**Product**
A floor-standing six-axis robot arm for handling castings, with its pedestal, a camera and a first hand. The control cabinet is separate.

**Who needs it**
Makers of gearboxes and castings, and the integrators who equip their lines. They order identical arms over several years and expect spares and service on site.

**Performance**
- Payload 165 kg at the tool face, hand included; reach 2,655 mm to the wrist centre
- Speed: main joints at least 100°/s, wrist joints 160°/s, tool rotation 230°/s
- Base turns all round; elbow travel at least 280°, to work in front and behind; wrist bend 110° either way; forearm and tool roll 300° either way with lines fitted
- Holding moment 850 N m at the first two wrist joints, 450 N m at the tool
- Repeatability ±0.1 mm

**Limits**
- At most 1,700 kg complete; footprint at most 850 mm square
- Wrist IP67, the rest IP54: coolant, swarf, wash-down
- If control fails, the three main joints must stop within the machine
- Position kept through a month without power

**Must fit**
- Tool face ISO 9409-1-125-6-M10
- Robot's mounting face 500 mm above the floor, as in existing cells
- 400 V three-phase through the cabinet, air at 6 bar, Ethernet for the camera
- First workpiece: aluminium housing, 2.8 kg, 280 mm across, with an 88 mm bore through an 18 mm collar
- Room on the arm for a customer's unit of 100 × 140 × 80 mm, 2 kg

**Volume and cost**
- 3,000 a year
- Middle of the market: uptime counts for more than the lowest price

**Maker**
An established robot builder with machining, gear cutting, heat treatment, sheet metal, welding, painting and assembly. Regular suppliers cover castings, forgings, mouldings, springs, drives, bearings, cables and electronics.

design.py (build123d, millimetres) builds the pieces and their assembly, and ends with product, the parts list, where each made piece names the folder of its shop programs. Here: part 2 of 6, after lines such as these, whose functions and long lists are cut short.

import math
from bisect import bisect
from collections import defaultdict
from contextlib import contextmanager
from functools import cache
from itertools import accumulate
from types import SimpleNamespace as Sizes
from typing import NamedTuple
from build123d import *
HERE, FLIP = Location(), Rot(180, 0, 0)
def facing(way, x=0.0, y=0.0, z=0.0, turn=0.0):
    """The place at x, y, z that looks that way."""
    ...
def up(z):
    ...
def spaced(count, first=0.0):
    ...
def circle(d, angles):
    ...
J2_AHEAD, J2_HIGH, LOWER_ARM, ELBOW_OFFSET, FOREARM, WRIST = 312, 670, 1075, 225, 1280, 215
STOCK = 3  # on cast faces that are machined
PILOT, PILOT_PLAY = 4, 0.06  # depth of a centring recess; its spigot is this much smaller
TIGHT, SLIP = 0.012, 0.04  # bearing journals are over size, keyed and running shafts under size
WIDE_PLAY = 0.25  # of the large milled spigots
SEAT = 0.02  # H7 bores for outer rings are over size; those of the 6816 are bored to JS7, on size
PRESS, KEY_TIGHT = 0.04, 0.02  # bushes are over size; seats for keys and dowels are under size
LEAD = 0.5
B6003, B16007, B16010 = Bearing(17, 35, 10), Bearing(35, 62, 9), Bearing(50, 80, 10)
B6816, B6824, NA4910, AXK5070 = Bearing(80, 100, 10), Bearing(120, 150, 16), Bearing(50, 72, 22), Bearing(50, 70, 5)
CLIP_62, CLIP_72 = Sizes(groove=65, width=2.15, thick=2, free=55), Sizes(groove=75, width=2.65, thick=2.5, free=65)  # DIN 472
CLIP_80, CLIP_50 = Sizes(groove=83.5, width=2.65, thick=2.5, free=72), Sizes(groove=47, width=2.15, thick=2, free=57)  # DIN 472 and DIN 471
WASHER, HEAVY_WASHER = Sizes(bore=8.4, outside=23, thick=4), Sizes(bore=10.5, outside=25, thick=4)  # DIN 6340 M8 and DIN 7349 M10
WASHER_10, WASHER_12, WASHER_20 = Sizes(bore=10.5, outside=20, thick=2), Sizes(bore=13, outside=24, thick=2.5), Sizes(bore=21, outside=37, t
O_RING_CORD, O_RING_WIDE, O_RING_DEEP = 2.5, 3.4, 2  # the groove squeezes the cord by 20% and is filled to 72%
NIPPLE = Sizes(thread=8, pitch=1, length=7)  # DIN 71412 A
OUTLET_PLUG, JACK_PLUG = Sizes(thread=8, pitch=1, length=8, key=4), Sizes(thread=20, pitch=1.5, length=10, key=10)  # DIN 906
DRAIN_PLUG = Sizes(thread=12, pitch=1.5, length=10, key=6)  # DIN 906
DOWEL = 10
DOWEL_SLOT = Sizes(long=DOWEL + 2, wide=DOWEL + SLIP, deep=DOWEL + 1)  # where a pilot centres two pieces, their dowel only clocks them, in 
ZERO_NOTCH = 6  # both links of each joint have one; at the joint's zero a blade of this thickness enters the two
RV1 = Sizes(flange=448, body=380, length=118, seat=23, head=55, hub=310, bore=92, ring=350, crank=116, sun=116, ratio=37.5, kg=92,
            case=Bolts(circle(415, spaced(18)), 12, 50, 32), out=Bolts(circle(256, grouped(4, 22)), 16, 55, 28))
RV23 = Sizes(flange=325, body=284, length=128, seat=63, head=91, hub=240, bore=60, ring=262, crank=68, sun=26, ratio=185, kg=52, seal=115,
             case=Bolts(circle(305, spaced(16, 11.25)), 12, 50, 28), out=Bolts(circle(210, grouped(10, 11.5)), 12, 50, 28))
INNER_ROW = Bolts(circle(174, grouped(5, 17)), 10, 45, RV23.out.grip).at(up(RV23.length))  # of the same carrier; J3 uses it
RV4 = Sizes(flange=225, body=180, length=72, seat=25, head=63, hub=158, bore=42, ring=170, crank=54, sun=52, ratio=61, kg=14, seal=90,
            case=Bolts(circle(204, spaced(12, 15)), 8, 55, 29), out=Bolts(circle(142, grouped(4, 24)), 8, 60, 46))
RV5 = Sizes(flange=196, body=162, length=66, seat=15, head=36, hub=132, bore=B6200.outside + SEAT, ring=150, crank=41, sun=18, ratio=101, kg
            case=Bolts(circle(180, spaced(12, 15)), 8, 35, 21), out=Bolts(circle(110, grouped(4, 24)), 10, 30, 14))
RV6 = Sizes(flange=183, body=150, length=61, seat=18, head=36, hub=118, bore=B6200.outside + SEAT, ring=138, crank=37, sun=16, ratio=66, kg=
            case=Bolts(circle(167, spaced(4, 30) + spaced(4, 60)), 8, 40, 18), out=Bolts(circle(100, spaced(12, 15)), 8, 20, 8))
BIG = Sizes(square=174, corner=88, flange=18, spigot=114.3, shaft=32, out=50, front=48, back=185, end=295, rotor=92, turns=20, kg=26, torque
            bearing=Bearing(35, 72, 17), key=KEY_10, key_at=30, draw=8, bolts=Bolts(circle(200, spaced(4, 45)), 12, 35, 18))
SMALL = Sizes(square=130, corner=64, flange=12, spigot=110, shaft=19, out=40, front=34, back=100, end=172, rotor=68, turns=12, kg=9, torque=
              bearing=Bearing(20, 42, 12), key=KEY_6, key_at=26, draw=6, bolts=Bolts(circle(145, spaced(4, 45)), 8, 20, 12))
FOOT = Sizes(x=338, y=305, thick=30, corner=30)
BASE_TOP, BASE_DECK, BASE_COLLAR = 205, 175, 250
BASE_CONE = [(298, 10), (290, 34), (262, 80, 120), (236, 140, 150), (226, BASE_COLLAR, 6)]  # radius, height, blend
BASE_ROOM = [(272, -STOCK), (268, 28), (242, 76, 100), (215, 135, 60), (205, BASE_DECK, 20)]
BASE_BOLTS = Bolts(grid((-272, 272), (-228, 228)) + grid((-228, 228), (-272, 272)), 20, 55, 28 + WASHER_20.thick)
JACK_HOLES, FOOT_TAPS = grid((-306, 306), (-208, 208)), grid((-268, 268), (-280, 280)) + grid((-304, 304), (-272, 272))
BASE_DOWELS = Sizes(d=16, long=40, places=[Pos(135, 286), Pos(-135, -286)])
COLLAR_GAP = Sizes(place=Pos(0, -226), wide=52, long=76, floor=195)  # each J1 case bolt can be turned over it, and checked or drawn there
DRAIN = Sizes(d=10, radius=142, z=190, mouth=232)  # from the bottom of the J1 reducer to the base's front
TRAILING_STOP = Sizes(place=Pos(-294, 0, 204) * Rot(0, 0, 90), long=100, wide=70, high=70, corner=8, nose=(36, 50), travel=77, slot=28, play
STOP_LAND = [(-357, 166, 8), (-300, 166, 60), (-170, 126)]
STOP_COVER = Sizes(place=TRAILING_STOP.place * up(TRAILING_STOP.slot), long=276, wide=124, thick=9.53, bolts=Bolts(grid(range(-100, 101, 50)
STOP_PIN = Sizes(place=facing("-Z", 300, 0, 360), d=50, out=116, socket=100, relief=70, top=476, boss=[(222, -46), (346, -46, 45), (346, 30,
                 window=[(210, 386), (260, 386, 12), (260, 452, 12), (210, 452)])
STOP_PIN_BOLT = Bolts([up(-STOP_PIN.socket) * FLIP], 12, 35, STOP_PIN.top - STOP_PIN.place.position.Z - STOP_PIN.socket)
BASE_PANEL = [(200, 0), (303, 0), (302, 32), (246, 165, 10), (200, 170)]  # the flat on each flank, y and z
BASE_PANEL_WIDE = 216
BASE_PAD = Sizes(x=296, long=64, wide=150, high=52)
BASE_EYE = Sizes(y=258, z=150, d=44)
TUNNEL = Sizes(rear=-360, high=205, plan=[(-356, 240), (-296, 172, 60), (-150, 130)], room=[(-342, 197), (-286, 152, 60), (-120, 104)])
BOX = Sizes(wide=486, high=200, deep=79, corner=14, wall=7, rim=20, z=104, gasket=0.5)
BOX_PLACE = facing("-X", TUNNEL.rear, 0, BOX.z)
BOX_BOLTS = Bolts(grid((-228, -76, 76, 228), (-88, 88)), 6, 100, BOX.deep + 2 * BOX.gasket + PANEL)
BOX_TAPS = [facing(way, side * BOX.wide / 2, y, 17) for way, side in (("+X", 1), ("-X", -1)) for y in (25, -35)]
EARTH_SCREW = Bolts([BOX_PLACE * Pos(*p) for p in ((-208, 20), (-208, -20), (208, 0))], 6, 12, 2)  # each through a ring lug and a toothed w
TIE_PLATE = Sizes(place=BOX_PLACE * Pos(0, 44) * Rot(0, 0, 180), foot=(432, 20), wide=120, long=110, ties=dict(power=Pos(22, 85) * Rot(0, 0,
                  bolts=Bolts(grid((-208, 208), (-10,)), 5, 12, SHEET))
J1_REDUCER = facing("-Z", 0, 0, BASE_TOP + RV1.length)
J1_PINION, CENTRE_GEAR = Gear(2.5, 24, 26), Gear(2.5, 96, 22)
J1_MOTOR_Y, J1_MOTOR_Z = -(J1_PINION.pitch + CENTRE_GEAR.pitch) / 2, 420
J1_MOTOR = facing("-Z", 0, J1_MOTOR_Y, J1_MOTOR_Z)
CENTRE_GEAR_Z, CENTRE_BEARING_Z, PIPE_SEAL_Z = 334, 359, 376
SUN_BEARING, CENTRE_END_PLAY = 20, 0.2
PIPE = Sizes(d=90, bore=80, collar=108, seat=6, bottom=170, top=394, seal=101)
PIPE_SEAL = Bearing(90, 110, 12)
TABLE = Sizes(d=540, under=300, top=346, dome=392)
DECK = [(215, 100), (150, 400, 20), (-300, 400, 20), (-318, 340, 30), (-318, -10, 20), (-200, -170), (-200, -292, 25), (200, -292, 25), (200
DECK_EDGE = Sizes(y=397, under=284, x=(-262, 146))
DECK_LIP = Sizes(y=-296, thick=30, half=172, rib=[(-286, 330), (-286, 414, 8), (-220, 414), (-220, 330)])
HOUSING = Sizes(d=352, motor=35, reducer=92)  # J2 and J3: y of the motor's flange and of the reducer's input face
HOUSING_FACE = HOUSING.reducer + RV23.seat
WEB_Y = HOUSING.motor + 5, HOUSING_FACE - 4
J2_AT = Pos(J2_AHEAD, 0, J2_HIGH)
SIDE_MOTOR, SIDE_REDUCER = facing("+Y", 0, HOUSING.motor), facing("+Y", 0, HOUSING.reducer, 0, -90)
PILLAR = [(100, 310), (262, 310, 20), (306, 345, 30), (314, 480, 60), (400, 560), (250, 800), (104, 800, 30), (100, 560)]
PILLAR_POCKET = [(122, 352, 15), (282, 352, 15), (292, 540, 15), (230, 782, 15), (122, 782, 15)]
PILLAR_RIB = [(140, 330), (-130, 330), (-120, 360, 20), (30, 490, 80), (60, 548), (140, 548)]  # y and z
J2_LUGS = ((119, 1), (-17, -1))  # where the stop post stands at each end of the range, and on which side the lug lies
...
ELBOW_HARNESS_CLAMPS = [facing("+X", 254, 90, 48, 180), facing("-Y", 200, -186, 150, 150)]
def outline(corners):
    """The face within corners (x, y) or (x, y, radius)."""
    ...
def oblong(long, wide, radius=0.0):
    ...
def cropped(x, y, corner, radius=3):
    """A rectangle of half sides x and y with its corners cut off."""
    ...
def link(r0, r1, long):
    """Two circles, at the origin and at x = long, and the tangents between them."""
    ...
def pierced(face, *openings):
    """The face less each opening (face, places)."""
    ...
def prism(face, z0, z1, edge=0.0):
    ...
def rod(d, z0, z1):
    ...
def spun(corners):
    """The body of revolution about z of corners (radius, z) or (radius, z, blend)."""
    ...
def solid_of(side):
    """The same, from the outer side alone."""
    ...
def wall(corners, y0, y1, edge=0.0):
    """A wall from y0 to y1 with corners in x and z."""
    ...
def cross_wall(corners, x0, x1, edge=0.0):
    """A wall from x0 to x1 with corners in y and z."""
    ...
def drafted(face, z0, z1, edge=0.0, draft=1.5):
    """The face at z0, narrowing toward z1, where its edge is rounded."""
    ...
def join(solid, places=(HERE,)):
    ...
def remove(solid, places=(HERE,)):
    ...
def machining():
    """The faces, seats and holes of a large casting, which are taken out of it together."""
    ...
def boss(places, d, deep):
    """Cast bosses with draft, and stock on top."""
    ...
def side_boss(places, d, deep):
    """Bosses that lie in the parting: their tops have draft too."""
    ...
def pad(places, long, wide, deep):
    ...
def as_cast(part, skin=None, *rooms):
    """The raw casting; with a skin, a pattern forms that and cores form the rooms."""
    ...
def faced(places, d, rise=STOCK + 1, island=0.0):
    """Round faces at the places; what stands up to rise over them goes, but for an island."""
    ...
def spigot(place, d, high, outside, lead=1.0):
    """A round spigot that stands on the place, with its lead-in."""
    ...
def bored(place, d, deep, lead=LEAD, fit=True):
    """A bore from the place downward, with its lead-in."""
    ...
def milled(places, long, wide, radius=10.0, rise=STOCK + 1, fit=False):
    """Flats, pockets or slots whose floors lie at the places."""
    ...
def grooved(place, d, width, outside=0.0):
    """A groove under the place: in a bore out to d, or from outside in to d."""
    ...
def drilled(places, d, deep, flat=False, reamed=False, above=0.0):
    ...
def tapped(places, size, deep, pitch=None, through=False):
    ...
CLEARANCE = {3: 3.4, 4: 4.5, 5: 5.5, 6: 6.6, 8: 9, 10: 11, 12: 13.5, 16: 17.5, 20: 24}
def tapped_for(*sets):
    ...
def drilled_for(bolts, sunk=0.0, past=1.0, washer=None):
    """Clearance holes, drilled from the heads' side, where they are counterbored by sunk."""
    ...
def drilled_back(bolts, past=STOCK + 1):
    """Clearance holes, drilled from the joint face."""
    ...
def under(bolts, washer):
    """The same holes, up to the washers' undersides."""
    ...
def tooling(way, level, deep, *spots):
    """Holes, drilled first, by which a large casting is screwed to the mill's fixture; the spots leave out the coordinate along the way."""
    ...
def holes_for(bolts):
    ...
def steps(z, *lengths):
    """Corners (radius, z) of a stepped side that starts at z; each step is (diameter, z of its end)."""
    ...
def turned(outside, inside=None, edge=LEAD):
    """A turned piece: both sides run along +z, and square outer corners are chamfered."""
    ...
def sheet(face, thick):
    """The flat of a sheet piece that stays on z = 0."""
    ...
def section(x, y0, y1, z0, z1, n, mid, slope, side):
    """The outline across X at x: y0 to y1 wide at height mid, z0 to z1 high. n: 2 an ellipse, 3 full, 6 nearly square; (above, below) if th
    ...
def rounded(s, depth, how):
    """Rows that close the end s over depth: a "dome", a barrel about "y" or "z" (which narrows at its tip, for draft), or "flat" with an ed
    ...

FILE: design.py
def even(rows):
    """Rows at even steps, on curves that pass through the given ones and never overshoot them: a loft through uneven sections bulges."""
    flat = [(*r[:5], *(r[5] if isinstance(r[5], tuple) else (r[5], r[5])), r[6]) for r in rows]
    steps = [math.hypot(b[0] - a[0], max(abs(v - u) for u, v in zip(a[1:5], b[1:5]))) for a, b in zip(flat, flat[1:])]
    rates = [[(v - u) / h for u, v in zip(a, b)] for a, b, h in zip(flat, flat[1:], steps)]
    slopes = [rates[0], *([2 * p * q / (p + q) if p * q > 0 else 0 for p, q in zip(a, b)] for a, b in zip(rates, rates[1:])), rates[-1]]
    out, count = [], min(max(round(sum(steps) / 15), 20), 40)
    for i in range(count):
        s, k = i * sum(steps) / (count - 1), 0
        while k < len(steps) - 1 and s > steps[k]:
            s, k = s - steps[k], k + 1
        t, h = s / steps[k], steps[k]
        r = [(1 + 2 * t) * (1 - t) ** 2 * a + t * (1 - t) ** 2 * h * p + t * t * (3 - 2 * t) * b + t * t * (t - 1) * h * q for a, b, p, q in zip(flat[k], flat[k + 1], slopes[k], slopes[k + 1])]
        out.append((*r[:5], (r[5], r[6]), r[7]))
    return out


def laid(rows, wall, start, end, past):
    rows = [(*r[:5], r[5] if len(r) > 5 else 2.5, r[6] if len(r) > 6 else (r[3] + r[4]) / 2) for r in rows]
    if wall:
        slope = lambda k, i: (rows[min(k + 1, len(rows) - 1)][i] - rows[max(k - 1, 0)][i]) / (rows[min(k + 1, len(rows) - 1)][0] - rows[max(k - 1, 0)][0])
        rows = [(r[0], *(r[i] + wall * math.hypot(1, slope(k, i)) * (1 if i % 2 else -1) for i in range(1, 5)), *r[5:]) for k, r in enumerate(rows)]
    for way, how in ((1, start), (-1, end)):
        first, rest = (rows[0], rows[1:]) if way > 0 else (rows[-1], rows[-2::-1])
        first = (first[0] + way * (wall if how else -past * bool(wall)), *first[1:])
        rows = ((rounded(first, way * max(how[0] - wall, 1), how[1]) if how else [first]) + rest)[::way]
    return even(rows)


def body(rows, wall=0.0, start=None, end=None, side=0, past=1.0, draft=1.5, at=Plane.XY):
    """A smooth solid along X through rows (x, y0, y1, z0, z1, n, mid); n and mid may be left off; mid = z0 (a flat bottom) is for solid bodies with square or dome ends only.
    start, end: (depth, "dome", "y", "z" or "flat") closes that end inside the first or last x, round or with an edge radius, and the next row lies further in than depth; None cuts it square and leaves it open.
    With wall: the room inside, which runs past an open end. side: 1 or -1 gives only what lies above or below mid; a room then reaches 1 past it, so that a half shell is the one less the other. at: where X, Y and Z lie."""
    rows = [(*r[:6], r[6] - side * bool(wall)) for r in laid(rows, wall, start, end, past)]
    near = [(rows[max(k - 1, 0)], rows[min(k + 1, len(rows) - 1)]) for k in range(len(rows))]
    steep = [min(math.hypot(1, max(abs(b[1] - a[1]), abs(b[2] - a[2])) / (b[0] - a[0])), 4) for a, b in near]
    return Solid.make_loft([at * section(*r, math.tan(math.radians(draft)) * s, side) for r, s in zip(rows, steep)])


# ================================================================ seats that the joints share
def reducer_seat(place, rv, face):
    """Face, centring bore and bolt ring for a reducer's case."""
    seat = place * up(rv.seat)
    faced([seat], face)
    bored(seat, rv.body, rv.seat + 1, lead=1)
    tapped_for(rv.case.at(seat))


def carrier_seat(place, rv, face):
    """Face and centring recess for a reducer's output; an O-ring lies at the rim of a shallow room under the carrier's bore."""
    mouth = place * up(rv.length - PILOT) * FLIP
    faced([mouth], face)
    bored(mouth, rv.hub, PILOT)
    if rv is not RV1:
        bored(mouth * up(-PILOT), rv.seal + 2 * O_RING_CORD, O_RING_DEEP, lead=0, fit=False)


def carrier_bolts(place, rv):
    return rv.out.at(place * up(rv.length))


def case_bolts(place, rv):
    return rv.case.at(place * up(rv.seat))


def sealed_bore(place, d, deep, lead=LEAD):
    """A bore with a rebate at its mouth, for an O-ring round the spigot."""
    bored(place, d + 2 * O_RING_WIDE, O_RING_DEEP, lead=0, fit=False)
    bored(place * up(-O_RING_DEEP), d, deep - O_RING_DEEP, lead)


def motor_seat(place, motor, deep):
    sealed_bore(place * FLIP, motor.spigot, deep)
    tapped_for(motor.bolts.at(place * FLIP))


def joint_housing(at):
    """The drum round the J2 or J3 reducer, with the pad for its motor."""
    r, y = HOUSING.d / 2, HOUSING.motor
    join(solid_of([(r - 42, y + 6, 12), (r, y + 42, 30), (r, HOUSING_FACE + STOCK, 2)]), [at * facing("+Y")])
    join(prism(oblong(BIG.square + 8, BIG.square + 8, 18), -STOCK, 30), [at * SIDE_MOTOR])


def housing_web(corners, *pockets):
    """The wall that carries a drum, pocketed from the motor's side."""
    return wall(corners, *WEB_Y, 12).cut(*[wall(pocket, 0, WEB_Y[1] - 22, 6) for pocket in pockets])


def cored(part, *rooms):
    skin = part.part.solid()
    for room in rooms:
        remove(room)
    as_cast(part, skin, *rooms)


def joint_room(at):
    room = steps(HOUSING.motor - 10, (BIG.spigot - 2 * STOCK, HOUSING.motor + 32), (RV23.body - 30, HOUSING.reducer - 1), (RV23.body - 2 * STOCK, HOUSING_FACE + 10))
    return solid_of(room).moved(at * facing("+Y"))


def joint_seats(at, zero):
    reducer_seat(at * SIDE_REDUCER, RV23, HOUSING.d + 4)
    milled([at * SIDE_MOTOR * FLIP], BIG.square + 12, BIG.square + 12)
    motor_seat(at * SIDE_MOTOR, BIG, 33)
    zero_notch(at * facing("+Y", 0, HOUSING_FACE), zero, RV23.flange / 2 + 3)


def clamp_pads(places, clamp, deep):
    pad(places, clamp.long, clamp.wide, deep)


def clamp_seats(places, clamp, rise=STOCK + 1):
    milled(places, clamp.long + 10, clamp.wide + 10, rise=rise)
    tapped_for(clamp.bolts.at(*places))


def grease_ports(places, deep, spot=26):
    """Tapped for a nipple or a plug, and drilled through into the gears' room."""
    if spot:
        faced(places, spot)
    tapped(places, NIPPLE.thread, OUTLET_PLUG.length + 2, NIPPLE.pitch)
    drilled(places, 6, deep)


def zero_notch(face, angle, radius, long=16, deep=6):
    """In the rim of a face, from that radius outward; it is cut in the same set-up as the joint's bolt ring."""
    milled([face * Rot(0, 0, angle) * Pos(radius + long / 2, 0, -deep)], long, ZERO_NOTCH, ZERO_NOTCH / 2, deep + STOCK + 1, fit=True)


def dowel_slot(place):
    """Under the place, whose x points away from the pilot's axis."""
    s = DOWEL_SLOT
    milled([place * up(-s.deep)], s.long, s.wide, s.wide / 2, s.deep, fit=True)


def stop_place(stop):
    return Rot(0, -stop.angle, 0) * facing("-Y", stop.radius, stop.y)


# ================================================================ base
DRAIN_MOUTH, J1_ZERO = facing("+X", DRAIN.mouth, 0, DRAIN.z), -50


def both_sides(half):
    return outline(half + [(x, -y, *r) for x, y, *r in half[::-1]])


def make_base():
    eyes = [Pos(0, side * BASE_EYE.y, BASE_EYE.z) for side in (1, -1)]
    stop, slot = TRAILING_STOP, 2 * TRAILING_STOP.travel + TRAILING_STOP.long
    with BuildPart() as part:
        add(drafted(cropped(FOOT.x, FOOT.y, FOOT.corner, 12), -STOCK, FOOT.thick, 4))
        well = RV1.body / 2 + 6
        join(spun([(0, BASE_CONE[0][1]), *BASE_CONE, (well + 3, BASE_COLLAR, 4), (well, BASE_TOP + PILOT + STOCK, 2), (0, BASE_TOP + PILOT + STOCK)]))
        flank = cross_wall(BASE_PANEL, -BASE_PANEL_WIDE, BASE_PANEL_WIDE) & drafted(oblong(BASE_PANEL_WIDE, 700), 0, BASE_TOP)
        join(flank, circle(0, spaced(2)))
        join(drafted(oblong(BASE_PAD.long, BASE_PAD.wide, 16), 10, BASE_PAD.high, 6, 6), [Pos(BASE_PAD.x, 0)])
        boss(eyes, BASE_EYE.d, 90)
        join(drafted(both_sides(TUNNEL.plan), -STOCK, TUNNEL.high - 3))
        join(prism(oblong(BOX.wide, BOX.high, BOX.corner), -26, STOCK), [BOX_PLACE])
        join(drafted(both_sides(STOP_LAND), TUNNEL.high - 6, STOP_COVER.place.position.Z + STOCK).cut(rod(2 * well + 30, 0, BASE_COLLAR)))
        remove(drafted(oblong(slot - 2 * STOCK, stop.wide - 2 * STOCK, stop.corner), stop.slot + STOCK, STOCK, 2), [stop.place])
        remove(drafted(oblong(COLLAR_GAP.wide, COLLAR_GAP.long, 10), BASE_COLLAR + 1, COLLAR_GAP.floor), [COLLAR_GAP.place])
        skin = part.part.solid()
        way = prism(both_sides(TUNNEL.room), FOOT.thick + 2, BASE_DECK)
        room = solid_of(BASE_ROOM).fuse(way, rod(PIPE.bore, BASE_DECK - 5, BASE_COLLAR))
        room = room.fuse(prism(oblong(BOX.wide - 90, BOX.high - 60, 20), -24, 30).moved(BOX_PLACE))
        remove(room)
        as_cast(part, skin, room)
        with machining():
            tooling("-Z", BASE_DECK - 1, 40, (125, 125), (125, -125), (-125, 125), (-125, -125))
            tooling("+Z", FOOT.thick + 1, 36, (165, 285), (165, -285), (-165, 285), (-165, -285))
            milled([FLIP * Pos(-10, 0)], 2 * FOOT.x + 50, 2 * FOOT.y + 20)
            carrier_seat(J1_REDUCER, RV1, RV1.body + 8)
            bored(up(BASE_TOP), PIPE.collar, PIPE.seat)
            bored(up(BASE_TOP - PIPE.seat), PIPE.d + 1, BASE_TOP - PIPE.seat - BASE_DECK + 1, fit=False)
            zero_notch(up(BASE_COLLAR), J1_ZERO, RV1.flange / 2 - 6)
            drilled([Pos(DRAIN.radius, 0, BASE_TOP)], DRAIN.d + 2 + 2 * O_RING_CORD, O_RING_DEEP, flat=True)
            drilled([Pos(DRAIN.radius, 0, BASE_TOP)], DRAIN.d, BASE_TOP - DRAIN.z + DRAIN.d / 2 + 1)
            drilled([DRAIN_MOUTH], DRAIN.d, DRAIN.mouth - DRAIN.radius - 1)
            tapped([DRAIN_MOUTH], DRAIN_PLUG.thread, DRAIN_PLUG.length + 3, DRAIN_PLUG.pitch)
            milled([STOP_COVER.place], 2 * STOP_LAND[0][1] + 20, STOP_COVER.wide + 4)
            milled([stop.place], slot, stop.wide + stop.play, stop.corner + 1, stop.slot, fit=True)
            tapped_for(STOP_COVER.bolts.at(STOP_COVER.place))
            drilled([p * FLIP for p in BASE_DOWELS.places], BASE_DOWELS.d + SEAT, BASE_DOWELS.long / 2 + 1, reamed=True)
            bolts = carrier_bolts(J1_REDUCER, RV1)
            faced(bolts.heads, 30, BASE_TOP - RV1.out.grip - BASE_DECK + 1)
            drilled_back(bolts)
            faced(under(BASE_BOLTS, WASHER_20).heads, 40)
            drilled_back(under(BASE_BOLTS, WASHER_20))
            tapped([p * FLIP for p in JACK_HOLES], 20, FOOT.thick, through=True)
            tapped([p * FLIP for p in FOOT_TAPS], 12, FOOT.thick, through=True)
            faced(eyes, BASE_EYE.d - 2, 30)
            tapped(eyes, 16, 24)
            milled([BOX_PLACE], BOX.wide + 20, BOX.high + 30)
            tapped_for(BOX_BOLTS.at(BOX_PLACE), TIE_PLATE.bolts.at(TIE_PLATE.place), EARTH_SCREW)
    return part.part


def make_trailing_stop():
    """It slides along x; the cover holds its foot down, and its nose stands in the way of the stop pin."""
    s, foot, flat = TRAILING_STOP, TRAILING_STOP.slot - TRAILING_STOP.play, 60
    around = lambda long, wide: [p * Rot(0, 0, 90) for p in circle(long + flat, spaced(2)) + circle(wide + flat, spaced(2, 90))]
    with BuildPart() as part:
        add(drafted(cropped(s.long / 2 + STOCK, s.wide / 2 + STOCK, s.corner + 2 * STOCK), -STOCK, foot + STOCK))
        join(drafted(oblong(*(side + 2 * STOCK for side in s.nose), 4), foot, s.high))
        as_cast(part)
        milled([FLIP], s.long + 20, s.wide + 20)
        milled([p * up(foot + STOCK + 1) * FLIP for p in around(s.long, s.wide)], s.long + 30, flat, rise=foot + STOCK + 1)
        milled([p * up(foot) for p in around(*s.nose)], s.long + 30, flat, rise=s.high - foot)
    return part.part


def make_stop_cover():
    s, stop = STOP_COVER, TRAILING_STOP
    with BuildPart() as part:
        sheet(pierced(oblong(s.long, s.wide, 8), holes_for(s.bolts), (oblong(2 * stop.travel + stop.nose[0] + 12, stop.nose[1] + 2, 4), [HERE])), s.thick)
    return part.part


def make_stop_pin():
    """z = 0 is its socket's mouth."""
    s = STOP_PIN
    with BuildPart() as part:
        turned(steps(-s.socket, (s.d - WIDE_PLAY, s.out)))
        tapped_for(STOP_PIN_BOLT)
    return part.part


def box_opening():
    return oblong(BOX.wide - 2 * BOX.rim - 10, BOX.high - 2 * BOX.rim - 2, 20)


def make_box_gasket():
    """One lies on each face of the connector box."""
    with BuildPart() as part:
        sheet(pierced(oblong(BOX.wide, BOX.high, BOX.corner), holes_for(BOX_BOLTS), (box_opening(), [HERE])), BOX.gasket)
    return part.part


def make_connector_box():
    """The cast frame between the base and the connector panel."""
    with BuildPart() as part:
        middle = BOX.deep / 2
        add(drafted(oblong(BOX.wide + 4, BOX.high + 4, BOX.corner + 2), -STOCK, BOX.deep + STOCK))
        skin = part.part.solid()
        room = prism(box_opening(), -10, BOX.deep + 10)
        remove(room)
        as_cast(part, skin, room)
        milled([FLIP], BOX.wide + 20, BOX.high + 20)
        milled([up(BOX.deep)], BOX.wide + 20, BOX.high + 20)
        for face in (FLIP, up(BOX.deep)):
            drilled(BOX_BOLTS.at(face).places, CLEARANCE[BOX_BOLTS.size], middle + 1)
        faced(BOX_TAPS, 26, 2)
        tapped(BOX_TAPS, 12, 14)
    return part.part


# ================================================================ turret
J1_NIPPLE, J1_OUTLET, J2_OUTLET = Pos(-108, -52, TABLE.dome + 2), Pos(108, -48, TABLE.dome), J2_AT * Pos(0, 82, HOUSING.d / 2 + 2)
TRUNNION_PLACES = [facing("+Y", TRUNNION.x, CHEEK.y[1], TRUNNION.z), facing("-Y", TRUNNION.x, SPINE.y[0], TRUNNION.z)]


def make_turret():
    with BuildPart() as part:
        r = TABLE.d / 2
        add(solid_of([(RV1.flange / 2 + 4, TABLE.under - STOCK), (RV1.flange / 2 + 9, TABLE.under + 22), (r - 19, TABLE.under + 22),
                      (r - 13, TABLE.under + 2), (r - 3, TABLE.under + 2), (r, TABLE.under + 5), (r, TABLE.top - 2, 8),
                      (192, TABLE.top - 2, 20), (140, TABLE.dome, 20)]))
        join(prism(outline(DECK), TABLE.under + 14, TABLE.top - 4, 5) & prism(oblong(900, 2 * DECK_EDGE.y - 10), 0, 400))
        x0, x1 = DECK_EDGE.x
        join(wall([(x0, DECK_EDGE.under, 8), (x1, DECK_EDGE.under, 8), (x1, TABLE.top, 8), (x0, TABLE.top, 8)], DECK_EDGE.y - 32, DECK_EDGE.y + STOCK, 2))
        lip = oblong(2 * DECK_LIP.half, TABLE.top - 6 - DECK_EDGE.under, 8)
        lip_face = facing("-Y", 0, DECK_LIP.y, (TABLE.top - 6 + DECK_EDGE.under) / 2)
        join(prism(lip, -DECK_LIP.thick, STOCK), [lip_face])
        join(cross_wall(DECK_LIP.rib, -13, 13))
        join(prism(outline(STOP_PIN.boss), STOP_PIN.place.position.Z, STOP_PIN.top + STOCK).cut(wall(STOP_PIN.window, -60, 90)))
        join(prism(outline(STOP_PIN.boss), TABLE.top - 8, STOP_PIN.place.position.Z) & rod(TABLE.d - 16, 0, STOP_PIN.top))
        remove(rod(STOP_PIN.relief, 0, STOP_PIN.out), [STOP_PIN.place])  # in the table's rim, for the boring head
        join(housing_web(PILLAR, PILLAR_POCKET))
        join(prism(outline(SPINE_GUSSET.plan), *SPINE_GUSSET.z))
        join(cross_wall(PILLAR_RIB, 205, 231, 8))
        joint_housing(J2_AT)
        for angle, side in J2_LUGS:
            face = side * (STOP.buffer / 2 + 4)
            lug = [(150, face), (J2_STOP.radius + 16, face, 8), (J2_STOP.radius + 10, face + side * 34, 14), (120, face + side * 90)]
            join(wall(lug, WEB_Y[1] - 44, WEB_Y[1] - 2, 5), [J2_AT * Rot(0, -angle, 0)])
        join(wall(SPINE.side, SPINE.y[0] + 4, SPINE.y[1], 8).cut(wall(SPINE.window, -20, 60), wall(SPINE.recess, -20, SPINE.y[1] - 20, 5)))
        join(wall(CHEEK.side, CHEEK.y[0], CHEEK.y[1] - 4, 8).cut(wall(CHEEK.recess, CHEEK.y[0] - 20, CHEEK.y[0] + 18, 5)))
        join(cross_wall([(20, 330), (370, 330), (370, CROSS_WALL.top + 30), (300, CROSS_WALL.top, 60), (90, CROSS_WALL.top, 60), (20, CROSS_WALL.top + 30)], *CROSS_WALL.x, 6))
        boss(TRUNNION_PLACES, TRUNNION.cap + 6, 20)
        join(prism(oblong(BIG.square + 8, BIG.square + 2, 18), -STOCK, J1_MOTOR_Z - TABLE.dome + 2), [J1_MOTOR])  # the motor's pad stands on the dome
        join(rod(BIG.spigot + 40, 10, J1_MOTOR_Z - TABLE.top + 10), [J1_MOTOR])
        pad(DECK_PADS, 72, 72, 12)
        pad([GUARD.place * Pos(0, -24)], GUARD.foot[0] - 16, 22, 24)
        join(prism(oblong(USER_PANEL.wide + 4, USER_PANEL.high + 4, 8), -14, 0), [USER_PANEL.place])
        remove(prism(oblong(*USER_PANEL.window, 12), -28, 1), [USER_PANEL.place])
        clamp_pads(TURRET_HARNESS_CLAMPS, HARNESS_CLAMP, 50)
        clamp_pads(TRUNK_CLAMPS, TRUNK_CLAMP, 34)
        posts = SHIELD.bolts.at(SHIELD.place)
        boss(posts.places, 20, 86)
        boss(SPINE_SCREWS.places, 26, 34)
        pad([CHEEK_PAD.place], CHEEK_PAD.long, CHEEK_PAD.high, 12)
        for place in TURRET_CABLE_CLAMPS:
            clamp_pads([place], CABLE_CLAMP, place.position.Z - TABLE.top + 10)
        clamp_pads([TURRET_CONDUIT_CLAMP], CONDUIT_CLAMP, 14)
        boss([J1_NIPPLE, J2_OUTLET], 22, 20)
        gear_room = [*steps(TABLE.under - 10, (RV1.body - 2 * STOCK, TABLE.under + RV1.seat)), (RV1.ring / 2, TABLE.under + RV1.seat), (CENTRE_GEAR.tip / 2 + 12, CENTRE_BEARING_Z),
                     *steps(CENTRE_BEARING_Z, (B6824.outside - 2 * STOCK, PIPE_SEAL_Z - STOCK), (PIPE.d + 6, TABLE.dome + 10))]
        pinion_room = steps(-10, (BIG.spigot - 2 * STOCK, J1_MOTOR_Z - CENTRE_BEARING_Z + 3), (J1_PINION.tip + 8, J1_MOTOR_Z - TABLE.under - 10))
        cored(part, solid_of(gear_room).fuse(solid_of(pinion_room).moved(J1_MOTOR)), joint_room(J2_AT),
              rod(STOP_PIN.d - 2 * STOCK, -STOP_PIN.socket - 1, 10).moved(STOP_PIN.place))
        with machining():
            tooling("+Z", TABLE.top, 36, (-262, 120), (-100, 300), (-215, -115), (150, 270), (-262, 200), (-20, 300))
            tooling("-Y", SPINE.y[0], 46, (40, 620), (40, 720), (-80, 620), (-80, 690), (-205, 660), (-150, 675), (-20, 620), (-20, 705))
            tooling("-Y", WEB_Y[1] - 24, 28, (145, 410), (180, 410), (145, 450), (180, 510))
            reducer_seat(J1_REDUCER, RV1, RV1.flange + 20)
            shoulder = CENTRE_BEARING_Z + B6824.width + CENTRE_END_PLAY
            bored(up(CENTRE_BEARING_Z) * FLIP, B6824.outside + SEAT, shoulder - CENTRE_BEARING_Z, lead=1)
            bored(up(shoulder) * FLIP, B6824.outside - 8, PIPE_SEAL_Z - shoulder, lead=0, fit=False)
            bored(up(PIPE_SEAL_Z) * FLIP, PIPE_SEAL.outside, PIPE_SEAL.width, lead=1)
            zero_notch(up(TABLE.under) * FLIP, -J1_ZERO, RV1.flange / 2)
            bored(STOP_PIN.place, STOP_PIN.d, STOP_PIN.socket, lead=1)
            drilled_for(STOP_PIN_BOLT.at(STOP_PIN.place), sunk=STOCK)
            milled([J1_MOTOR * FLIP], BIG.square + 12, BIG.square + 6)
            motor_seat(J1_MOTOR, BIG, 10)
            joint_seats(J2_AT, 0)
            faced(TRUNNION_PLACES, TRUNNION.cap + 10)
            for place in TRUNNION_PLACES:
                bored(place, TRUNNION.d, CHEEK.y[1] - CHEEK.y[0] + 1)
            milled(DECK_PADS, 80, 80)
            tapped([p * q for p in DECK_PADS for q in DECK_TAPS], 12, 20)
            milled([facing("+Y", (x0 + x1) / 2, DECK_EDGE.y, (DECK_EDGE.under + TABLE.top) / 2)], x1 - x0 + 10, TABLE.top - DECK_EDGE.under + 10)
            milled([GUARD.place * Pos(0, -24)], GUARD.foot[0] - 6, 32)
            milled([lip_face], 2 * DECK_LIP.half + 10, TABLE.top - DECK_EDGE.under + 4)
            tapped_for(CAP_BOLTS.at(*TRUNNION_PLACES), TRANSPORT_BOLTS.at(*TRANSPORT_PLACES), GUARD.bolts.at(GUARD.place), USER_PANEL.bolts.at(USER_PANEL.place))
            faced(posts.places, 24)
            faced(SPINE_SCREWS.places, 30)
            milled([CHEEK_PAD.place], CHEEK_PAD.long + 10, CHEEK_PAD.high + 10)
            tapped_for(posts, SPINE_SCREWS)
            tapped([CHEEK_PAD.place * p for p in CHEEK_PAD.taps], 8, 14)
            tapped(EDGE_TAPS, 6, 12)
            clamp_seats(TURRET_HARNESS_CLAMPS, HARNESS_CLAMP)
            clamp_seats(TRUNK_CLAMPS, TRUNK_CLAMP)
            clamp_seats(TURRET_CABLE_CLAMPS, CABLE_CLAMP, 12)
            clamp_seats([TURRET_CONDUIT_CLAMP], CONDUIT_CLAMP)
            grease_ports([J1_NIPPLE], 37)
            grease_ports([J1_OUTLET], 35, spot=0)
            grease_ports([J2_OUTLET], 54)
    return part.part


# ================================================================ lower arm
ARM_FRAME = Plane((0, 0, 0), x_dir=(0, 0, 1), z_dir=(0, 1, 0))
ROD_PIN_PLACE = CRANK_AT * facing("+Y", 0, CRANK.y[1])
STOP_PLACES = [stop_place(J2_STOP), J3_AT * stop_place(J3_STOP)]
ARM_NIPPLES = [at * facing("+Y", 0, HUB.floor + 12, 50) for at in (HERE, J3_AT)]
ARM_GATE = facing("+X", 199, ARM_PARTING + 10, 440, 90)  # where the runner is milled off
CORE_PLACES = [facing("-Y", CORE_HOLES.x, ARM_PARTING, z) for z in CORE_HOLES.zs]

def make_lower_arm():
    hubs = [at * facing("+Y") for at in (HERE, J3_AT)]
    posts = [s.bolts.at(s.place) for s in (PLATE, BRIDGE, STRAP)]
    with BuildPart() as part:
        add(body(ARM_ROWS, start=(HUB.r, "z"), end=(HUB.r, "z"), draft=ARM_DRAFT, at=ARM_FRAME))
        remove(rod(3 * LOWER_ARM, 0, 20), [facing("+Y", 0, ARM_FACE)])
        lug = [drafted(outline(CRANK_LUG), -ARM_PARTING, -y, 14) for y in (CRANK.y[0], CRANK.y[1] - 12)]
        join(lug[0].fuse(lug[1]), [Plane.XZ.location])
        boss([ROD_PIN_PLACE], TRUNNION.cap + 6, CRANK.y[1] - ARM_PARTING)
        join(drafted(oblong(16, 90, 4), 0, 30), [facing("+Y", ARM_GATE.position.X - STOCK - 1, ARM_PARTING, ARM_GATE.position.Z)])
        floor = HUB.floor + STOCK
        remove(spun([(0, floor + 7), (66, floor + 7, 6), (74, floor, 6), (HUB.bowl + 2, floor, 3), (HUB.bowl + 10, 296, 8), (HUB.bowl + 26, 345), (0, 345)]), hubs)
        for bolts in posts:
            boss(bolts.places, 2 * bolts.size + 8, 76)
        boss(ARM_TAPS, 30, 30)
        boss(ARM_NIPPLES, 22, 12)
        for place in STOP_PLACES:
            boss([place], STOP.boss, ARM_PARTING - place.position.Y)
        join(drafted(oblong(ZERO_LUG.long, ZERO_LUG.wide, 6), 0, ARM_PARTING - HUB.inner - 2), [facing("-Y", ZERO_LUG.x, ARM_PARTING)])
        clamp_pads(ARM_HARNESS_CLAMPS, HARNESS_CLAMP, 16)
        clamp_pads([ARM_CONDUIT_CLAMP], CONDUIT_CLAMP, ARM_CONDUIT_CLAMP.position.Y - ARM_PARTING)
        backing = [rod(STOP.boss + 46, J2_STOP.y - ARM_PARTING + 6, 0), prism(link(STOP.boss / 2, STOP.boss / 2, STOP.boss), J3_STOP.y - ARM_FACE, 40).moved(Rot(0, 0, 180))]
        room = body([(x, y0, y1, z0, z1 - 5, 5, mid) for x, y0, y1, z0, z1, _, mid in ARM_ROWS[1:-1]], ARM_WALL, draft=ARM_DRAFT, at=ARM_FRAME) & rod(LOWER_ARM, *ARM_HOLLOW)
        room = room.cut(*[rod(2 * HUB.bowl + 62, 0, ARM_FACE).moved(p) for p in hubs], *[solid.moved(p) for solid, p in zip(backing, STOP_PLACES)])
        room, eye = room.fuse(*[rod(CORE_HOLES.d, 0, 110).moved(p) for p in CORE_PLACES]), rod(CRANK.pin - 3, CRANK.y[0] - CRANK.y[1] - 10, 10).moved(ROD_PIN_PLACE)
        dimples = [solid_of([(d / 2, 0), (d / 2 - 2, 90, 10)]).moved(facing("+Y", x, HUB.inner - 10, z)) for x, z, d in CRANK.dimples]
        cored(part, room, eye, *dimples)
        with machining():
            spots = [(CORE_HOLES.x + dx, z - 6) for z in CORE_HOLES.zs for dx in (-14, 14)] + [(x, z) for x, z, _ in CRANK.dimples]
            tooling("+Y", ARM_FACE + 1, 32, *spots)
            for at in (HERE, J3_AT):
                carrier_seat(at * SIDE_REDUCER, RV23, RV23.flange)
                faced([at * facing("+Y", 0, HUB.floor)], 2 * HUB.bowl - 6, island=156)
                drilled_back(carrier_bolts(at * SIDE_REDUCER, RV23), 1)
            drilled_back(INNER_ROW.at(J3_AT * SIDE_REDUCER), 1)
            milled([ARM_GATE], 120, 60, rise=STOCK + 2)
            faced([ROD_PIN_PLACE], TRUNNION.cap + 10)
            bored(ROD_PIN_PLACE, CRANK.pin, CRANK.y[1] - CRANK.y[0] + 1)
            for bolts in posts:
                faced(bolts.places, 2 * bolts.size + 12)
            faced(STOP_PLACES, STOP.boss + 4, 10)
            for place in STOP_PLACES:
                bored(place, STOP.spigot, STOP.socket, lead=1)
            for at, angle in ((HERE, 0), (J3_AT, 180)):
                zero_notch(at * facing("-Y", 0, HUB.inner), angle, RV23.body / 2 + 4, long=48, deep=10)
            faced(ARM_TAPS, 34)
            tapped(ARM_TAPS, 12, 14)
            tapped(ARM_SPARE_TAPS, 8, 12)
            tapped_for(CAP_BOLTS.at(ROD_PIN_PLACE), *posts, STOP_BOLT.at(*STOP_PLACES))
            clamp_seats(ARM_HARNESS_CLAMPS, HARNESS_CLAMP)
            clamp_seats([ARM_CONDUIT_CLAMP], CONDUIT_CLAMP)
            grease_ports(ARM_NIPPLES, 42)
    return part.part


# ================================================================ elbow and forearm
def wrist_motor_place(drive):
    """In the frame of the forearm's axis."""
    centres = (drive.pinion.pitch + drive.wheel.pitch) / 2
    return Pos(centres * math.cos(math.radians(drive.angle)), centres * math.sin(math.radians(drive.angle)), GEAR_CASE.rear)


J3_OUTLET, CASE_NIPPLE, CASE_OUTLET = facing("-Z", 0, 82, -HOUSING.d / 2 - 2), facing("+Y", 194, 145, ELBOW_OFFSET + 66), Pos(194, -68, ELBOW_OFFSET + 140)


def make_elbow_housing():
    case = GEAR_CASE
    motors = [FOREARM_AXIS * wrist_motor_place(d) for d in WRIST_DRIVES.values()]
    tray_pad = facing("-X", TRAY.pad, 92, -25)
    with BuildPart() as part:
        add(housing_web(ELBOW_WEB, *ELBOW_POCKETS))
        joint_housing(HERE)
        join(prism(outline(case.side), case.rear + 3, case.front - 4, 3), [FOREARM_AXIS])
        join(prism(oblong(SMALL.square, SMALL.square, 14), -STOCK, 10), motors)
        join(rod(FOREARM_FLANGE.d + 3, case.front - 20, case.front + STOCK), [FOREARM_AXIS])
        join(cross_wall(ELBOW_RIB, 178, 200, 7))
        join(drafted(oblong(J3_LUG.long, J3_LUG.wide, 10), WEB_Y[1] - 14, J3_LUG.top, 5), [facing("+Y", J3_LUG.x, 0, J3_LUG.z)])
        pad([VALVE_BRACKET.place], 86, 76, 14)
        pad([tray_pad], 34, 80, 30)
        clamp_pads([place * up(-STOCK) for place in ELBOW_HARNESS_CLAMPS], HARNESS_CLAMP, 11)
        boss([J3_OUTLET, CASE_NIPPLE], 22, 20)
        z0, z1 = case.room
        room = solid_of([(100, z0, 10), (100, z1 - 2), (case.mouth / 2 - STOCK, z1 + 2), (case.mouth / 2 - STOCK, case.front + 10)]).moved(FOREARM_AXIS)
        for place, drive in zip(motors, WRIST_DRIVES.values()):
            r = SMALL.spigot / 2 - STOCK
            room = room.fuse(solid_of([(r, -10), (r, max(z1, drive.plane + 19) - case.rear, 4)]).moved(place))
        room = room.fuse(*[solid_of([(46, case.rear + 18, 10), (46, z1, 10)]).moved(FOREARM_AXIS * Pos(*p)) for p in ((76, -76), (-94, 8))])
        cored(part, room, joint_room(HERE))
        with machining():
            tooling("-Y", WEB_Y[1] - 24, 28, (214, 68), (112, 156))
            tooling("-Y", WEB_Y[1] - 24, J3_LUG.top - WEB_Y[1] + 26, (214, 28), (214, -12))
            tooling("-X", 176, 26, (-90, 62), (-40, 62), (10, 62), (10, 0))
            joint_seats(HERE, 180)
            milled([place * FLIP for place in motors], SMALL.square + 6, SMALL.square + 6)
            for place in motors:
                motor_seat(place, SMALL, 8)
            front = FOREARM_AXIS * up(case.front)
            faced([front], FOREARM_FLANGE.d + 8)
            sealed_bore(front, case.mouth, 12, lead=1)
            drilled([FOREARM_AXIS * FOREARM_DOWEL], DOWEL - KEY_TIGHT, DOWEL, reamed=True)
            bored(FOREARM_AXIS * up(z0), B16007.outside + SEAT, z0 - J6_REAR_BEARING)
            bored(FOREARM_AXIS * up(J6_REAR_BEARING), B16007.outside - 8, 2, lead=0, fit=False)
            milled([VALVE_BRACKET.place], 96, 86)
            milled([tray_pad], 44, 90)
            tapped(VALVE_BRACKET.bolts.at(VALVE_BRACKET.place).places, 10, 15)
            tapped_for(FOREARM_BOLTS.at(FOREARM_AXIS), TRAY_BOLTS, HARNESS_CLAMP.bolts.at(*ELBOW_HARNESS_CLAMPS))
            grease_ports([J3_OUTLET], 54)
            grease_ports([CASE_NIPPLE], 30)
            grease_ports([CASE_OUTLET], 25, spot=0)
    return part.part


J4_NIPPLE = Pos(FOREARM, 0) * facing("-Y", J4_REDUCER.position.X + 2.5, -RV4.flange / 2 - 1)


def make_forearm():
    """Along x, which counts from J3."""
    axis, rear = facing("+X"), GEAR_CASE.front
    reducer = Pos(FOREARM, 0) * J4_REDUCER
    front = reducer.position.X + RV4.seat
    bosses = [Pos(x, 0, FOREARM_BOSSES.top) for x in FOREARM_BOSSES.xs]
    with BuildPart() as part:
        add(body(FOREARM_ROWS, draft=0.5))
        flat = outline([(340, FOREARM_FLAT + 16), (385, FOREARM_FLAT, 40), (865, FOREARM_FLAT, 40), (910, FOREARM_FLAT + 16)])
        for side in (HERE, FLIP):
            remove(Solid.extrude(flat, (0, -1.5, 60)).fuse(Solid.extrude(flat, (0, -1.5, -60))), [side])
        r, thick = FOREARM_FLANGE.d / 2, FOREARM_FLANGE.thick
        join(solid_of([(GEAR_CASE.mouth / 2 + STOCK, J4_REAR_BEARING - STOCK), (GEAR_CASE.mouth / 2 + STOCK, rear - STOCK), (r, rear - STOCK), (r, rear + thick + STOCK, 2)]), [axis])
        join(solid_of([(96, front - FOREARM_RIM - 5), (RV4.flange / 2, front - FOREARM_RIM + 2, 5), (RV4.flange / 2, front + STOCK)]), [axis])
        boss(bosses, FOREARM_BOSSES.d, 22)
        side_boss([J4_NIPPLE], 20, 18)
        skin = part.part.solid()
        r, seal_mouth, neck = FOREARM_BORE / 2, SEAL_AT[FRONT_SEAL] + FRONT_SEAL.width + 1, B6816.outside - 8
        room = solid_of([*steps(200, (REAR_SEAL.outside - 2 * STOCK, 275)), (r + 12, 288, 6), (r, 330, 60), (r, SEAL_AT[FRONT_SEAL] - 15, 10),
                         *steps(SEAL_AT[FRONT_SEAL] - 5, (FRONT_SEAL.outside - 2 * STOCK, seal_mouth + 2), (neck - 4, front - RV4.seat + 1), (RV4.body - 2 * STOCK, front + 40))]).moved(axis)
        remove(room)
        as_cast(part, skin, room)
        with machining():
            faced([axis * up(J4_REAR_BEARING) * FLIP], GEAR_CASE.mouth + 12)
            spigot(axis * up(rear) * FLIP, GEAR_CASE.mouth - PILOT_PLAY, rear - J4_REAR_BEARING, FOREARM_FLANGE.d + 6)
            bored(axis * up(J4_REAR_BEARING) * FLIP, B6816.outside, B6816.width)
            shoulder = J4_REAR_BEARING + B6816.width
            bored(axis * up(shoulder) * FLIP, REAR_SEAL.outside, SEAL_AT[REAR_SEAL] + REAR_SEAL.width - shoulder, lead=1)
            grooved(axis * up(rear + thick) * FLIP, FOREARM_FLANGE.circle - HEAVY_WASHER.outside - 3, STOCK + 1, FOREARM_FLANGE.d + 2)
            drilled_back(under(FOREARM_BOLTS, HEAVY_WASHER).at(axis), 1)
            dowel_slot(axis * FOREARM_DOWEL * FLIP)
            reducer_seat(reducer, RV4, RV4.flange + 6)
            bored(reducer * up(-1), B6816.outside, reducer.position.X - 1 - J4_FRONT_BEARING)
            bored(axis * up(J4_FRONT_BEARING), neck, J4_FRONT_BEARING - seal_mouth, lead=0, fit=False)
            bored(axis * up(seal_mouth), FRONT_SEAL.outside, FRONT_SEAL.width + 1, lead=1)
            zero_notch(axis * up(front), 90, RV4.flange / 2 - 3)
            grease_ports([J4_NIPPLE], 26)
            faced(bosses, FOREARM_BOSSES.d + 4)
            tapped([p * Pos(0, side * FOREARM_BOSSES.pitch / 2) for p in bosses for side in (1, -1)], 10, 15)
    return part.part


# ================================================================ wrist
WRIST_NIPPLE, J4_OUTLET, J5_OUTLET, J6_OUTLET = facing("+Y", -110, 52), facing("-Y", -172, -55), facing("-Y", 0, SIDE_ARM.outer), up(-FLANGE.deep)


def clipped_seat(axis, mouth, bearing, shoulder, clip, behind, lead=LEAD):
    """A bearing's bore along the axis from mouth down to shoulder, with a circlip's groove from behind upward."""
    bored(axis * up(mouth), bearing.outside + SEAT, mouth - shoulder, lead)
    grooved(axis * up(behind + clip.width), clip.groove, clip.width)


def bevel_room(axis, room, shoulder):
    bored(axis * up(shoulder), room.d, shoulder - room.floor, lead=0)


def make_wrist_body():
    back, left, right, mouth = facing("-X"), facing("+Y"), facing("-Y"), J5_PINION_BEARINGS[1] + 18
    with BuildPart() as part:
        add(solid_of(NECK).moved(facing("+X")))
        join(solid_of(BARREL), [left])
        side_boss([WRIST_NIPPLE], 22, 12)
        skin = part.part.solid()
        room = solid_of([(BIG_ROOM.core / 2 + 0.5, -4, 10), (BIG_ROOM.core / 2 + 0.5, J5_PINION_BEARINGS[0] + 1), (38, J5_PINION_BEARINGS[0] + 1), (38, mouth + 3), (42, mouth + 7), (42, 270)]).moved(back)
        room = room.fuse(solid_of(steps(-8, (BIG_ROOM.core, 61), (RV5.body - 2 * STOCK, 90))).moved(right),
                         solid_of(steps(0, (SMALL_ROOM.core, CROSS_BEARINGS[0] + 2), (B16007.outside - 2 * STOCK, 90))).moved(left))
        remove(room)
        as_cast(part, skin, room)
        with machining():
            carrier_seat(J4_REDUCER, RV4, 196)
            bolts = carrier_bolts(J4_REDUCER, RV4)
            face = -bolts.places[0].position.X
            for cut in (1, 0):
                grooved(back * up(face - bolts.grip - cut * (STOCK + 1)), 126, STOCK + 1, 190)
            drilled_back(bolts, 1)
            clipped_seat(back, mouth + 7, B16010, J5_PINION_BEARINGS[0], CLIP_80, J5_PINION_BEARINGS[1] + B16010.width, lead=0)  # the cored cone leads into it
            reducer_seat(J5_REDUCER, RV5, 206)
            clipped_seat(right, -J5_REDUCER.position.Y - 1, B16010, J5_GEAR_BEARING, CLIP_80, J5_GEAR_BEARING + B16010.width)
            end = SUPPORT_BEARING_Y + B6816.width
            faced([left * up(end)], 98)
            spigot(left * up(SUPPORT_BEARING_Y), B6816.bore + TIGHT, B6816.width, 124)
            spigot(left * up(SIDE_CASE.inner - 2), WRIST_SEAL.bore, SUPPORT_BEARING_Y - SIDE_CASE.inner + 2, 128, lead=0)  # the sleeve brings its own lead-in
            clipped_seat(left, end, B16007, CROSS_BEARINGS[0], CLIP_62, CROSS_BEARINGS[1] + B16007.width)
            for axis, room, shoulder in ((back, BIG_ROOM, J5_PINION_BEARINGS[0]), (right, BIG_ROOM, J5_GEAR_BEARING), (left, SMALL_ROOM, CROSS_BEARINGS[0])):
                bevel_room(axis, room, shoulder)
            zero_notch(back * up(face + PILOT), -90, NECK[0][0] - 3)
            zero_notch(J5_REDUCER * up(RV5.seat), 180, RV5.flange / 2 - 1)
            grease_ports([J4_OUTLET], 16, spot=16)
            faced([WRIST_NIPPLE], 26)
            tapped([WRIST_NIPPLE], NIPPLE.thread, 20, NIPPLE.pitch, through=True)
    return part.part


def side_case():
    return link(SIDE_CASE.rear, SIDE_CASE.front, SIDE_SHAFT)


def make_j6_housing():
    """The nose that carries the J6 reducer, and the flat gear case on the wrist's left."""
    ahead, left, case = facing("+X", SIDE_SHAFT), facing("+Y"), SIDE_CASE
    shaft = facing("+Y", SIDE_SHAFT)
    with BuildPart() as part:
        add(prism(side_case(), case.inner, case.face + STOCK, 2.5).moved(left))
        join(prism(outline(BRACKET_LUG.side), -BRACKET_LUG.thick, STOCK), [COVER_PLACE])
        join(solid_of(NOSE), [facing("+X")])
        remove(rod(400, STOCK, 20), [facing("-Y", 0, SIDE_ARM.face)])
        join(solid_of([(27, -14, 16), (27, 8), (32, 21), (38, 31), (38, case.inner + 5)]), [shaft])
        s = SIDE_ARM
        land = wall([(s.heel, -s.half, 10), (s.tip, -s.half, 14), (s.tip, s.half, 14), (s.heel, s.half, 10)], s.face - STOCK, s.pad)
        join(land.cut(rod(2 * (BARREL[0][0] + STOCK), 0, -s.outer).moved(facing("-Y"))))
        join(solid_of([(10, -32, 6), (10, STOCK)]), case_bolts(J6_REDUCER, RV6).places)
        room = solid_of([(20, -6, 8), (20, 12), *steps(SMALL_ROOM.floor, (SMALL_ROOM.core, CROSS_BEARINGS[0] + 2), (B16007.outside - 2 * STOCK, case.face))]).moved(shaft)
        mouth = solid_of(steps(8, (SMALL_ROOM.core + 1, J6_REDUCER.position.X - SIDE_SHAFT + 1), (RV6.body - 2 * STOCK, 80))).moved(ahead)
        pocket = prism(oblong(SIDE_SHAFT + 2 * case.pocket - 4, 2 * case.pocket - 4, case.pocket), case.floor + 2, case.face + 10).moved(facing("+Y", SIDE_SHAFT / 2))
        cored(part, room.fuse(mouth, pocket, rod(B6816.outside - 2 * STOCK, case.inner - 10, case.face).moved(left)))
        with machining():
            milled([COVER_PLACE * Pos(40, 13)], 240, 186)
            milled([facing("+Y", SIDE_SHAFT / 2, case.floor)], SIDE_SHAFT + 2 * case.pocket + 2, 2 * case.pocket + 2, case.pocket + 1, case.face - case.floor)
            faced([left * up(case.floor)], 2 * case.well, case.face - case.floor)
            bored(left * up(case.floor), B6816.outside, case.floor - WRIST_SEAL_Y, lead=1)
            clipped_seat(shaft, case.floor, B16007, CROSS_BEARINGS[0], CLIP_62, CROSS_BEARINGS[1] + B16007.width)
            reducer_seat(J6_REDUCER, RV6, RV6.flange + 9)
            clipped_seat(ahead, J6_REDUCER.position.X - SIDE_SHAFT - 1, B16007, J6_GEAR_BEARING, CLIP_62, J6_GEAR_BEARING + B16007.width)
            bevel_room(shaft, SMALL_ROOM, CROSS_BEARINGS[0])
            bevel_room(ahead, SMALL_ROOM, J6_GEAR_BEARING)
            gap = SHOULDER_GAP
            milled([shaft * Pos(J6_GEAR_BEARING + gap.past - gap.wide / 2, 0, gap.floor) * Rot(0, 0, 90)], gap.long, gap.wide, gap.radius, CROSS_BEARINGS[0] - gap.floor)
            zero_notch(J6_REDUCER * up(RV6.seat), J6_ZERO, NOSE[-1][0] - 3)
            milled([facing("-Y", (s.heel + s.tip) / 2, s.face)], s.tip - s.heel + 20, 2 * s.half + 10, rise=7)
            tapped_for(COVER_BOLTS.at(COVER_PLACE), WRIST_BRACKET.bolts.at(COVER_PLACE), SIDE_ARM_BOLTS)
            drilled(SIDE_ARM_DOWELS, DOWEL - KEY_TIGHT, 1.5 * DOWEL, reamed=True)
    return part.part


def make_side_arm():
    """The cup on the J5 reducer's output, which drives the J6 housing."""
    right, s = facing("-Y"), SIDE_ARM
    with BuildPart() as part:
        add(solid_of([(s.r + 1, -s.face - STOCK), (s.r - 1, -s.outer, 24)]).moved(right))
        tongue = drafted(outline([(50, -88), (s.tip, -s.half, 14), (s.tip, s.half, 14), (50, 88)]), -s.face - STOCK, -s.outer - 6).moved(right)
        join(tongue.cut(prism(outline([(86, s.outer), (s.tip + 6, s.face - 24), (s.tip + 6, s.outer)]), -100, 100)))
        skin = part.part.solid()
        floor = -J5_REDUCER.position.Y + RV5.length - PILOT - STOCK
        room = solid_of([(RV5.flange / 2 + 4, -s.face - 10), (RV5.flange / 2 + 3, 108, 3), (RV5.body / 2 + 4, 108, 3), (RV5.body / 2 + 3, floor)]).moved(right)
        remove(room)
        as_cast(part, skin, room)
        milled([facing("+Y", 20, s.face)], 280, 240)
        carrier_seat(J5_REDUCER, RV5, RV5.body + 4)
        drilled_for(carrier_bolts(J5_REDUCER, RV5), sunk=14, washer=WASHER_10)
        dowel_slot(J5_REDUCER * CARRIER_DOWEL * FLIP)
        drilled_for(SIDE_ARM_BOLTS, sunk=40, washer=WASHER_12)
        zero_notch(facing("+Y", 0, s.face), 180, s.r - 4)
        drilled([p * FLIP for p in SIDE_ARM_DOWELS], DOWEL + SEAT, 1.5 * DOWEL + 1, reamed=True)
        grease_ports([J5_OUTLET], 24, spot=0)
    return part.part


# ================================================================ balancer
CAN_BOSSES = [facing("+Y", 0, CAN.boss), facing("-Y", 0, -CAN.boss)]
CAN_MOUTH = facing("+X", CAN.front)
JACK_HOLE = facing("-X", CAN.rear)  # a jack screw here takes the springs' force off the pins when the balancer is fitted or changed


def make_balancer_can():
    r, rim = CAN.d / 2, CAN.rim / 2
    lugs = [facing(way, x, side * CAN.lug_y, CAN.lug_z) for x in CAN.lugs for way, side in (("+Y", 1), ("-Y", -1))]
    with BuildPart() as part:
        add(spun([(0, CAN.rear), (70, CAN.rear + 4, 300), (r, CAN.rear + 22, 36), (r, CAN.front - 130), (rim, CAN.front - 110), (rim, CAN.front + STOCK), (0, CAN.front + STOCK)]).moved(facing("+X")))
        boss(CAN_BOSSES, TRUNNION.boss, 14)
        join(solid_of([(22, -70), (19, 0, 6)]), lugs)
        skin = part.part.solid()
        room = spun([(0, CAN.rear + CAN.floor), (70, CAN.rear + 18, 280), (CAN.bore / 2, CAN.rear + 33, 8), (CAN.bore / 2, CAN.front - 40), (CAN.bore / 2 - 2, CAN.front - 20),
                     (CAN.bore / 2 - 2, CAN.front + 40), (0, CAN.front + 40)]).moved(facing("+X"))
        remove(room)
        as_cast(part, skin, room)
        faced([CAN_MOUTH], CAN.rim + 6)
        bored(CAN_MOUTH, CAN.bore, 3 * LID.spigot, lead=1)
        tapped_for(LID.bolts.at(CAN_MOUTH))
        faced(CAN_BOSSES, TRUNNION.boss + 6)
        for place in CAN_BOSSES:
            bored(place, TRUNNION.bush, CAN.boss - CAN.bore / 2 + 4)
        tapped([JACK_HOLE], JACK_PLUG.thread, CAN.floor + 1, JACK_PLUG.pitch, through=True)
    return part.part


def spring_grooves():
    """Outer and inner diameter of each spring's groove; the inner wall centres it, with room for the coiling tolerance."""
    return [(s.d + 2, math.floor(s.d - 2 * s.wire - 2)) for s in SPRINGS.values()]


def make_balancer_lid():
    """The front plate: a groove seats each spring, and the boss holds the guide tube."""
    r, outside, face, end = CAN.rim / 2, CAN.bore / 2 + STOCK, -LID.spigot, -LID.boss_long - STOCK
    with BuildPart() as part:
        add(solid_of([(LID.boss / 2 - 1, end), (LID.boss / 2, face, 4), (outside, face), (outside + 1, -STOCK), (r, -STOCK), (r + 0.6, LID.thick + STOCK)]))
        skin, room = part.part.solid(), rod(GUIDE.fit - 2 * STOCK, end - 10, LID.thick + 10)
        remove(room)
        as_cast(part, skin, room)
        faced([up(LID.thick)], CAN.rim + 8)
        faced([up(-LID.boss_long) * FLIP], LID.boss + 12)
        spigot(FLIP, CAN.bore - WIDE_PLAY, LID.spigot, CAN.rim + 10)
        for d, island in spring_grooves():
            faced([up(SPRING_GROOVE - LID.spigot) * FLIP], d, SPRING_GROOVE, island)
        bored(up(-LID.boss_long) * FLIP, GUIDE.fit, LID.boss_long + LID.thick + 1, lead=1)
        drilled_back(LID.bolts, 1)
    return part.part


def make_guide_tube():
    """Pressed into the lid from inside, up to its shoulder; it has a bush for the rod at each end."""
    s, rear = GUIDE, LID.thick - GUIDE.long
    with BuildPart() as part:
        turned(steps(rear, (s.d, -LID.boss_long), (s.fit + PRESS, LID.thick)), steps(rear, (s.bush, rear + s.bush_long), (s.bore, LID.thick - s.bush_long), (s.bush, LID.thick)), 1)
    return part.part


def make_piston():
    """z points to the rod; the outer spring stands round its step, the other two in grooves."""
    (_, step), *grooves = spring_grooves()
    with BuildPart() as part:
        turned(steps(-PISTON.thick, (PISTON.d, 0), (step, SPRING_GROOVE)), steps(-PISTON.thick, (ROD.thread + 2, 0), (ROD.d + 0.1, SPRING_GROOVE)), 1)
        for d, island in grooves:
            faced([HERE], d, SPRING_GROOVE, island)
    return part.part


def make_balancer_rod():
    with BuildPart() as part:
        add(rod(ROD.d, 0, ROD.long))
        tapped([FLIP, up(ROD.long)], ROD.thread, ROD.tapped)
    return part.part


def eye_outline():
    return outline([(-EYE.neck, -26, 4), (-40, -EYE.d / 2, 30), (EYE.d / 2, -EYE.d / 2, 49), (EYE.d / 2, EYE.d / 2, 49), (-40, EYE.d / 2, 30), (-EYE.neck, 26, 4)])
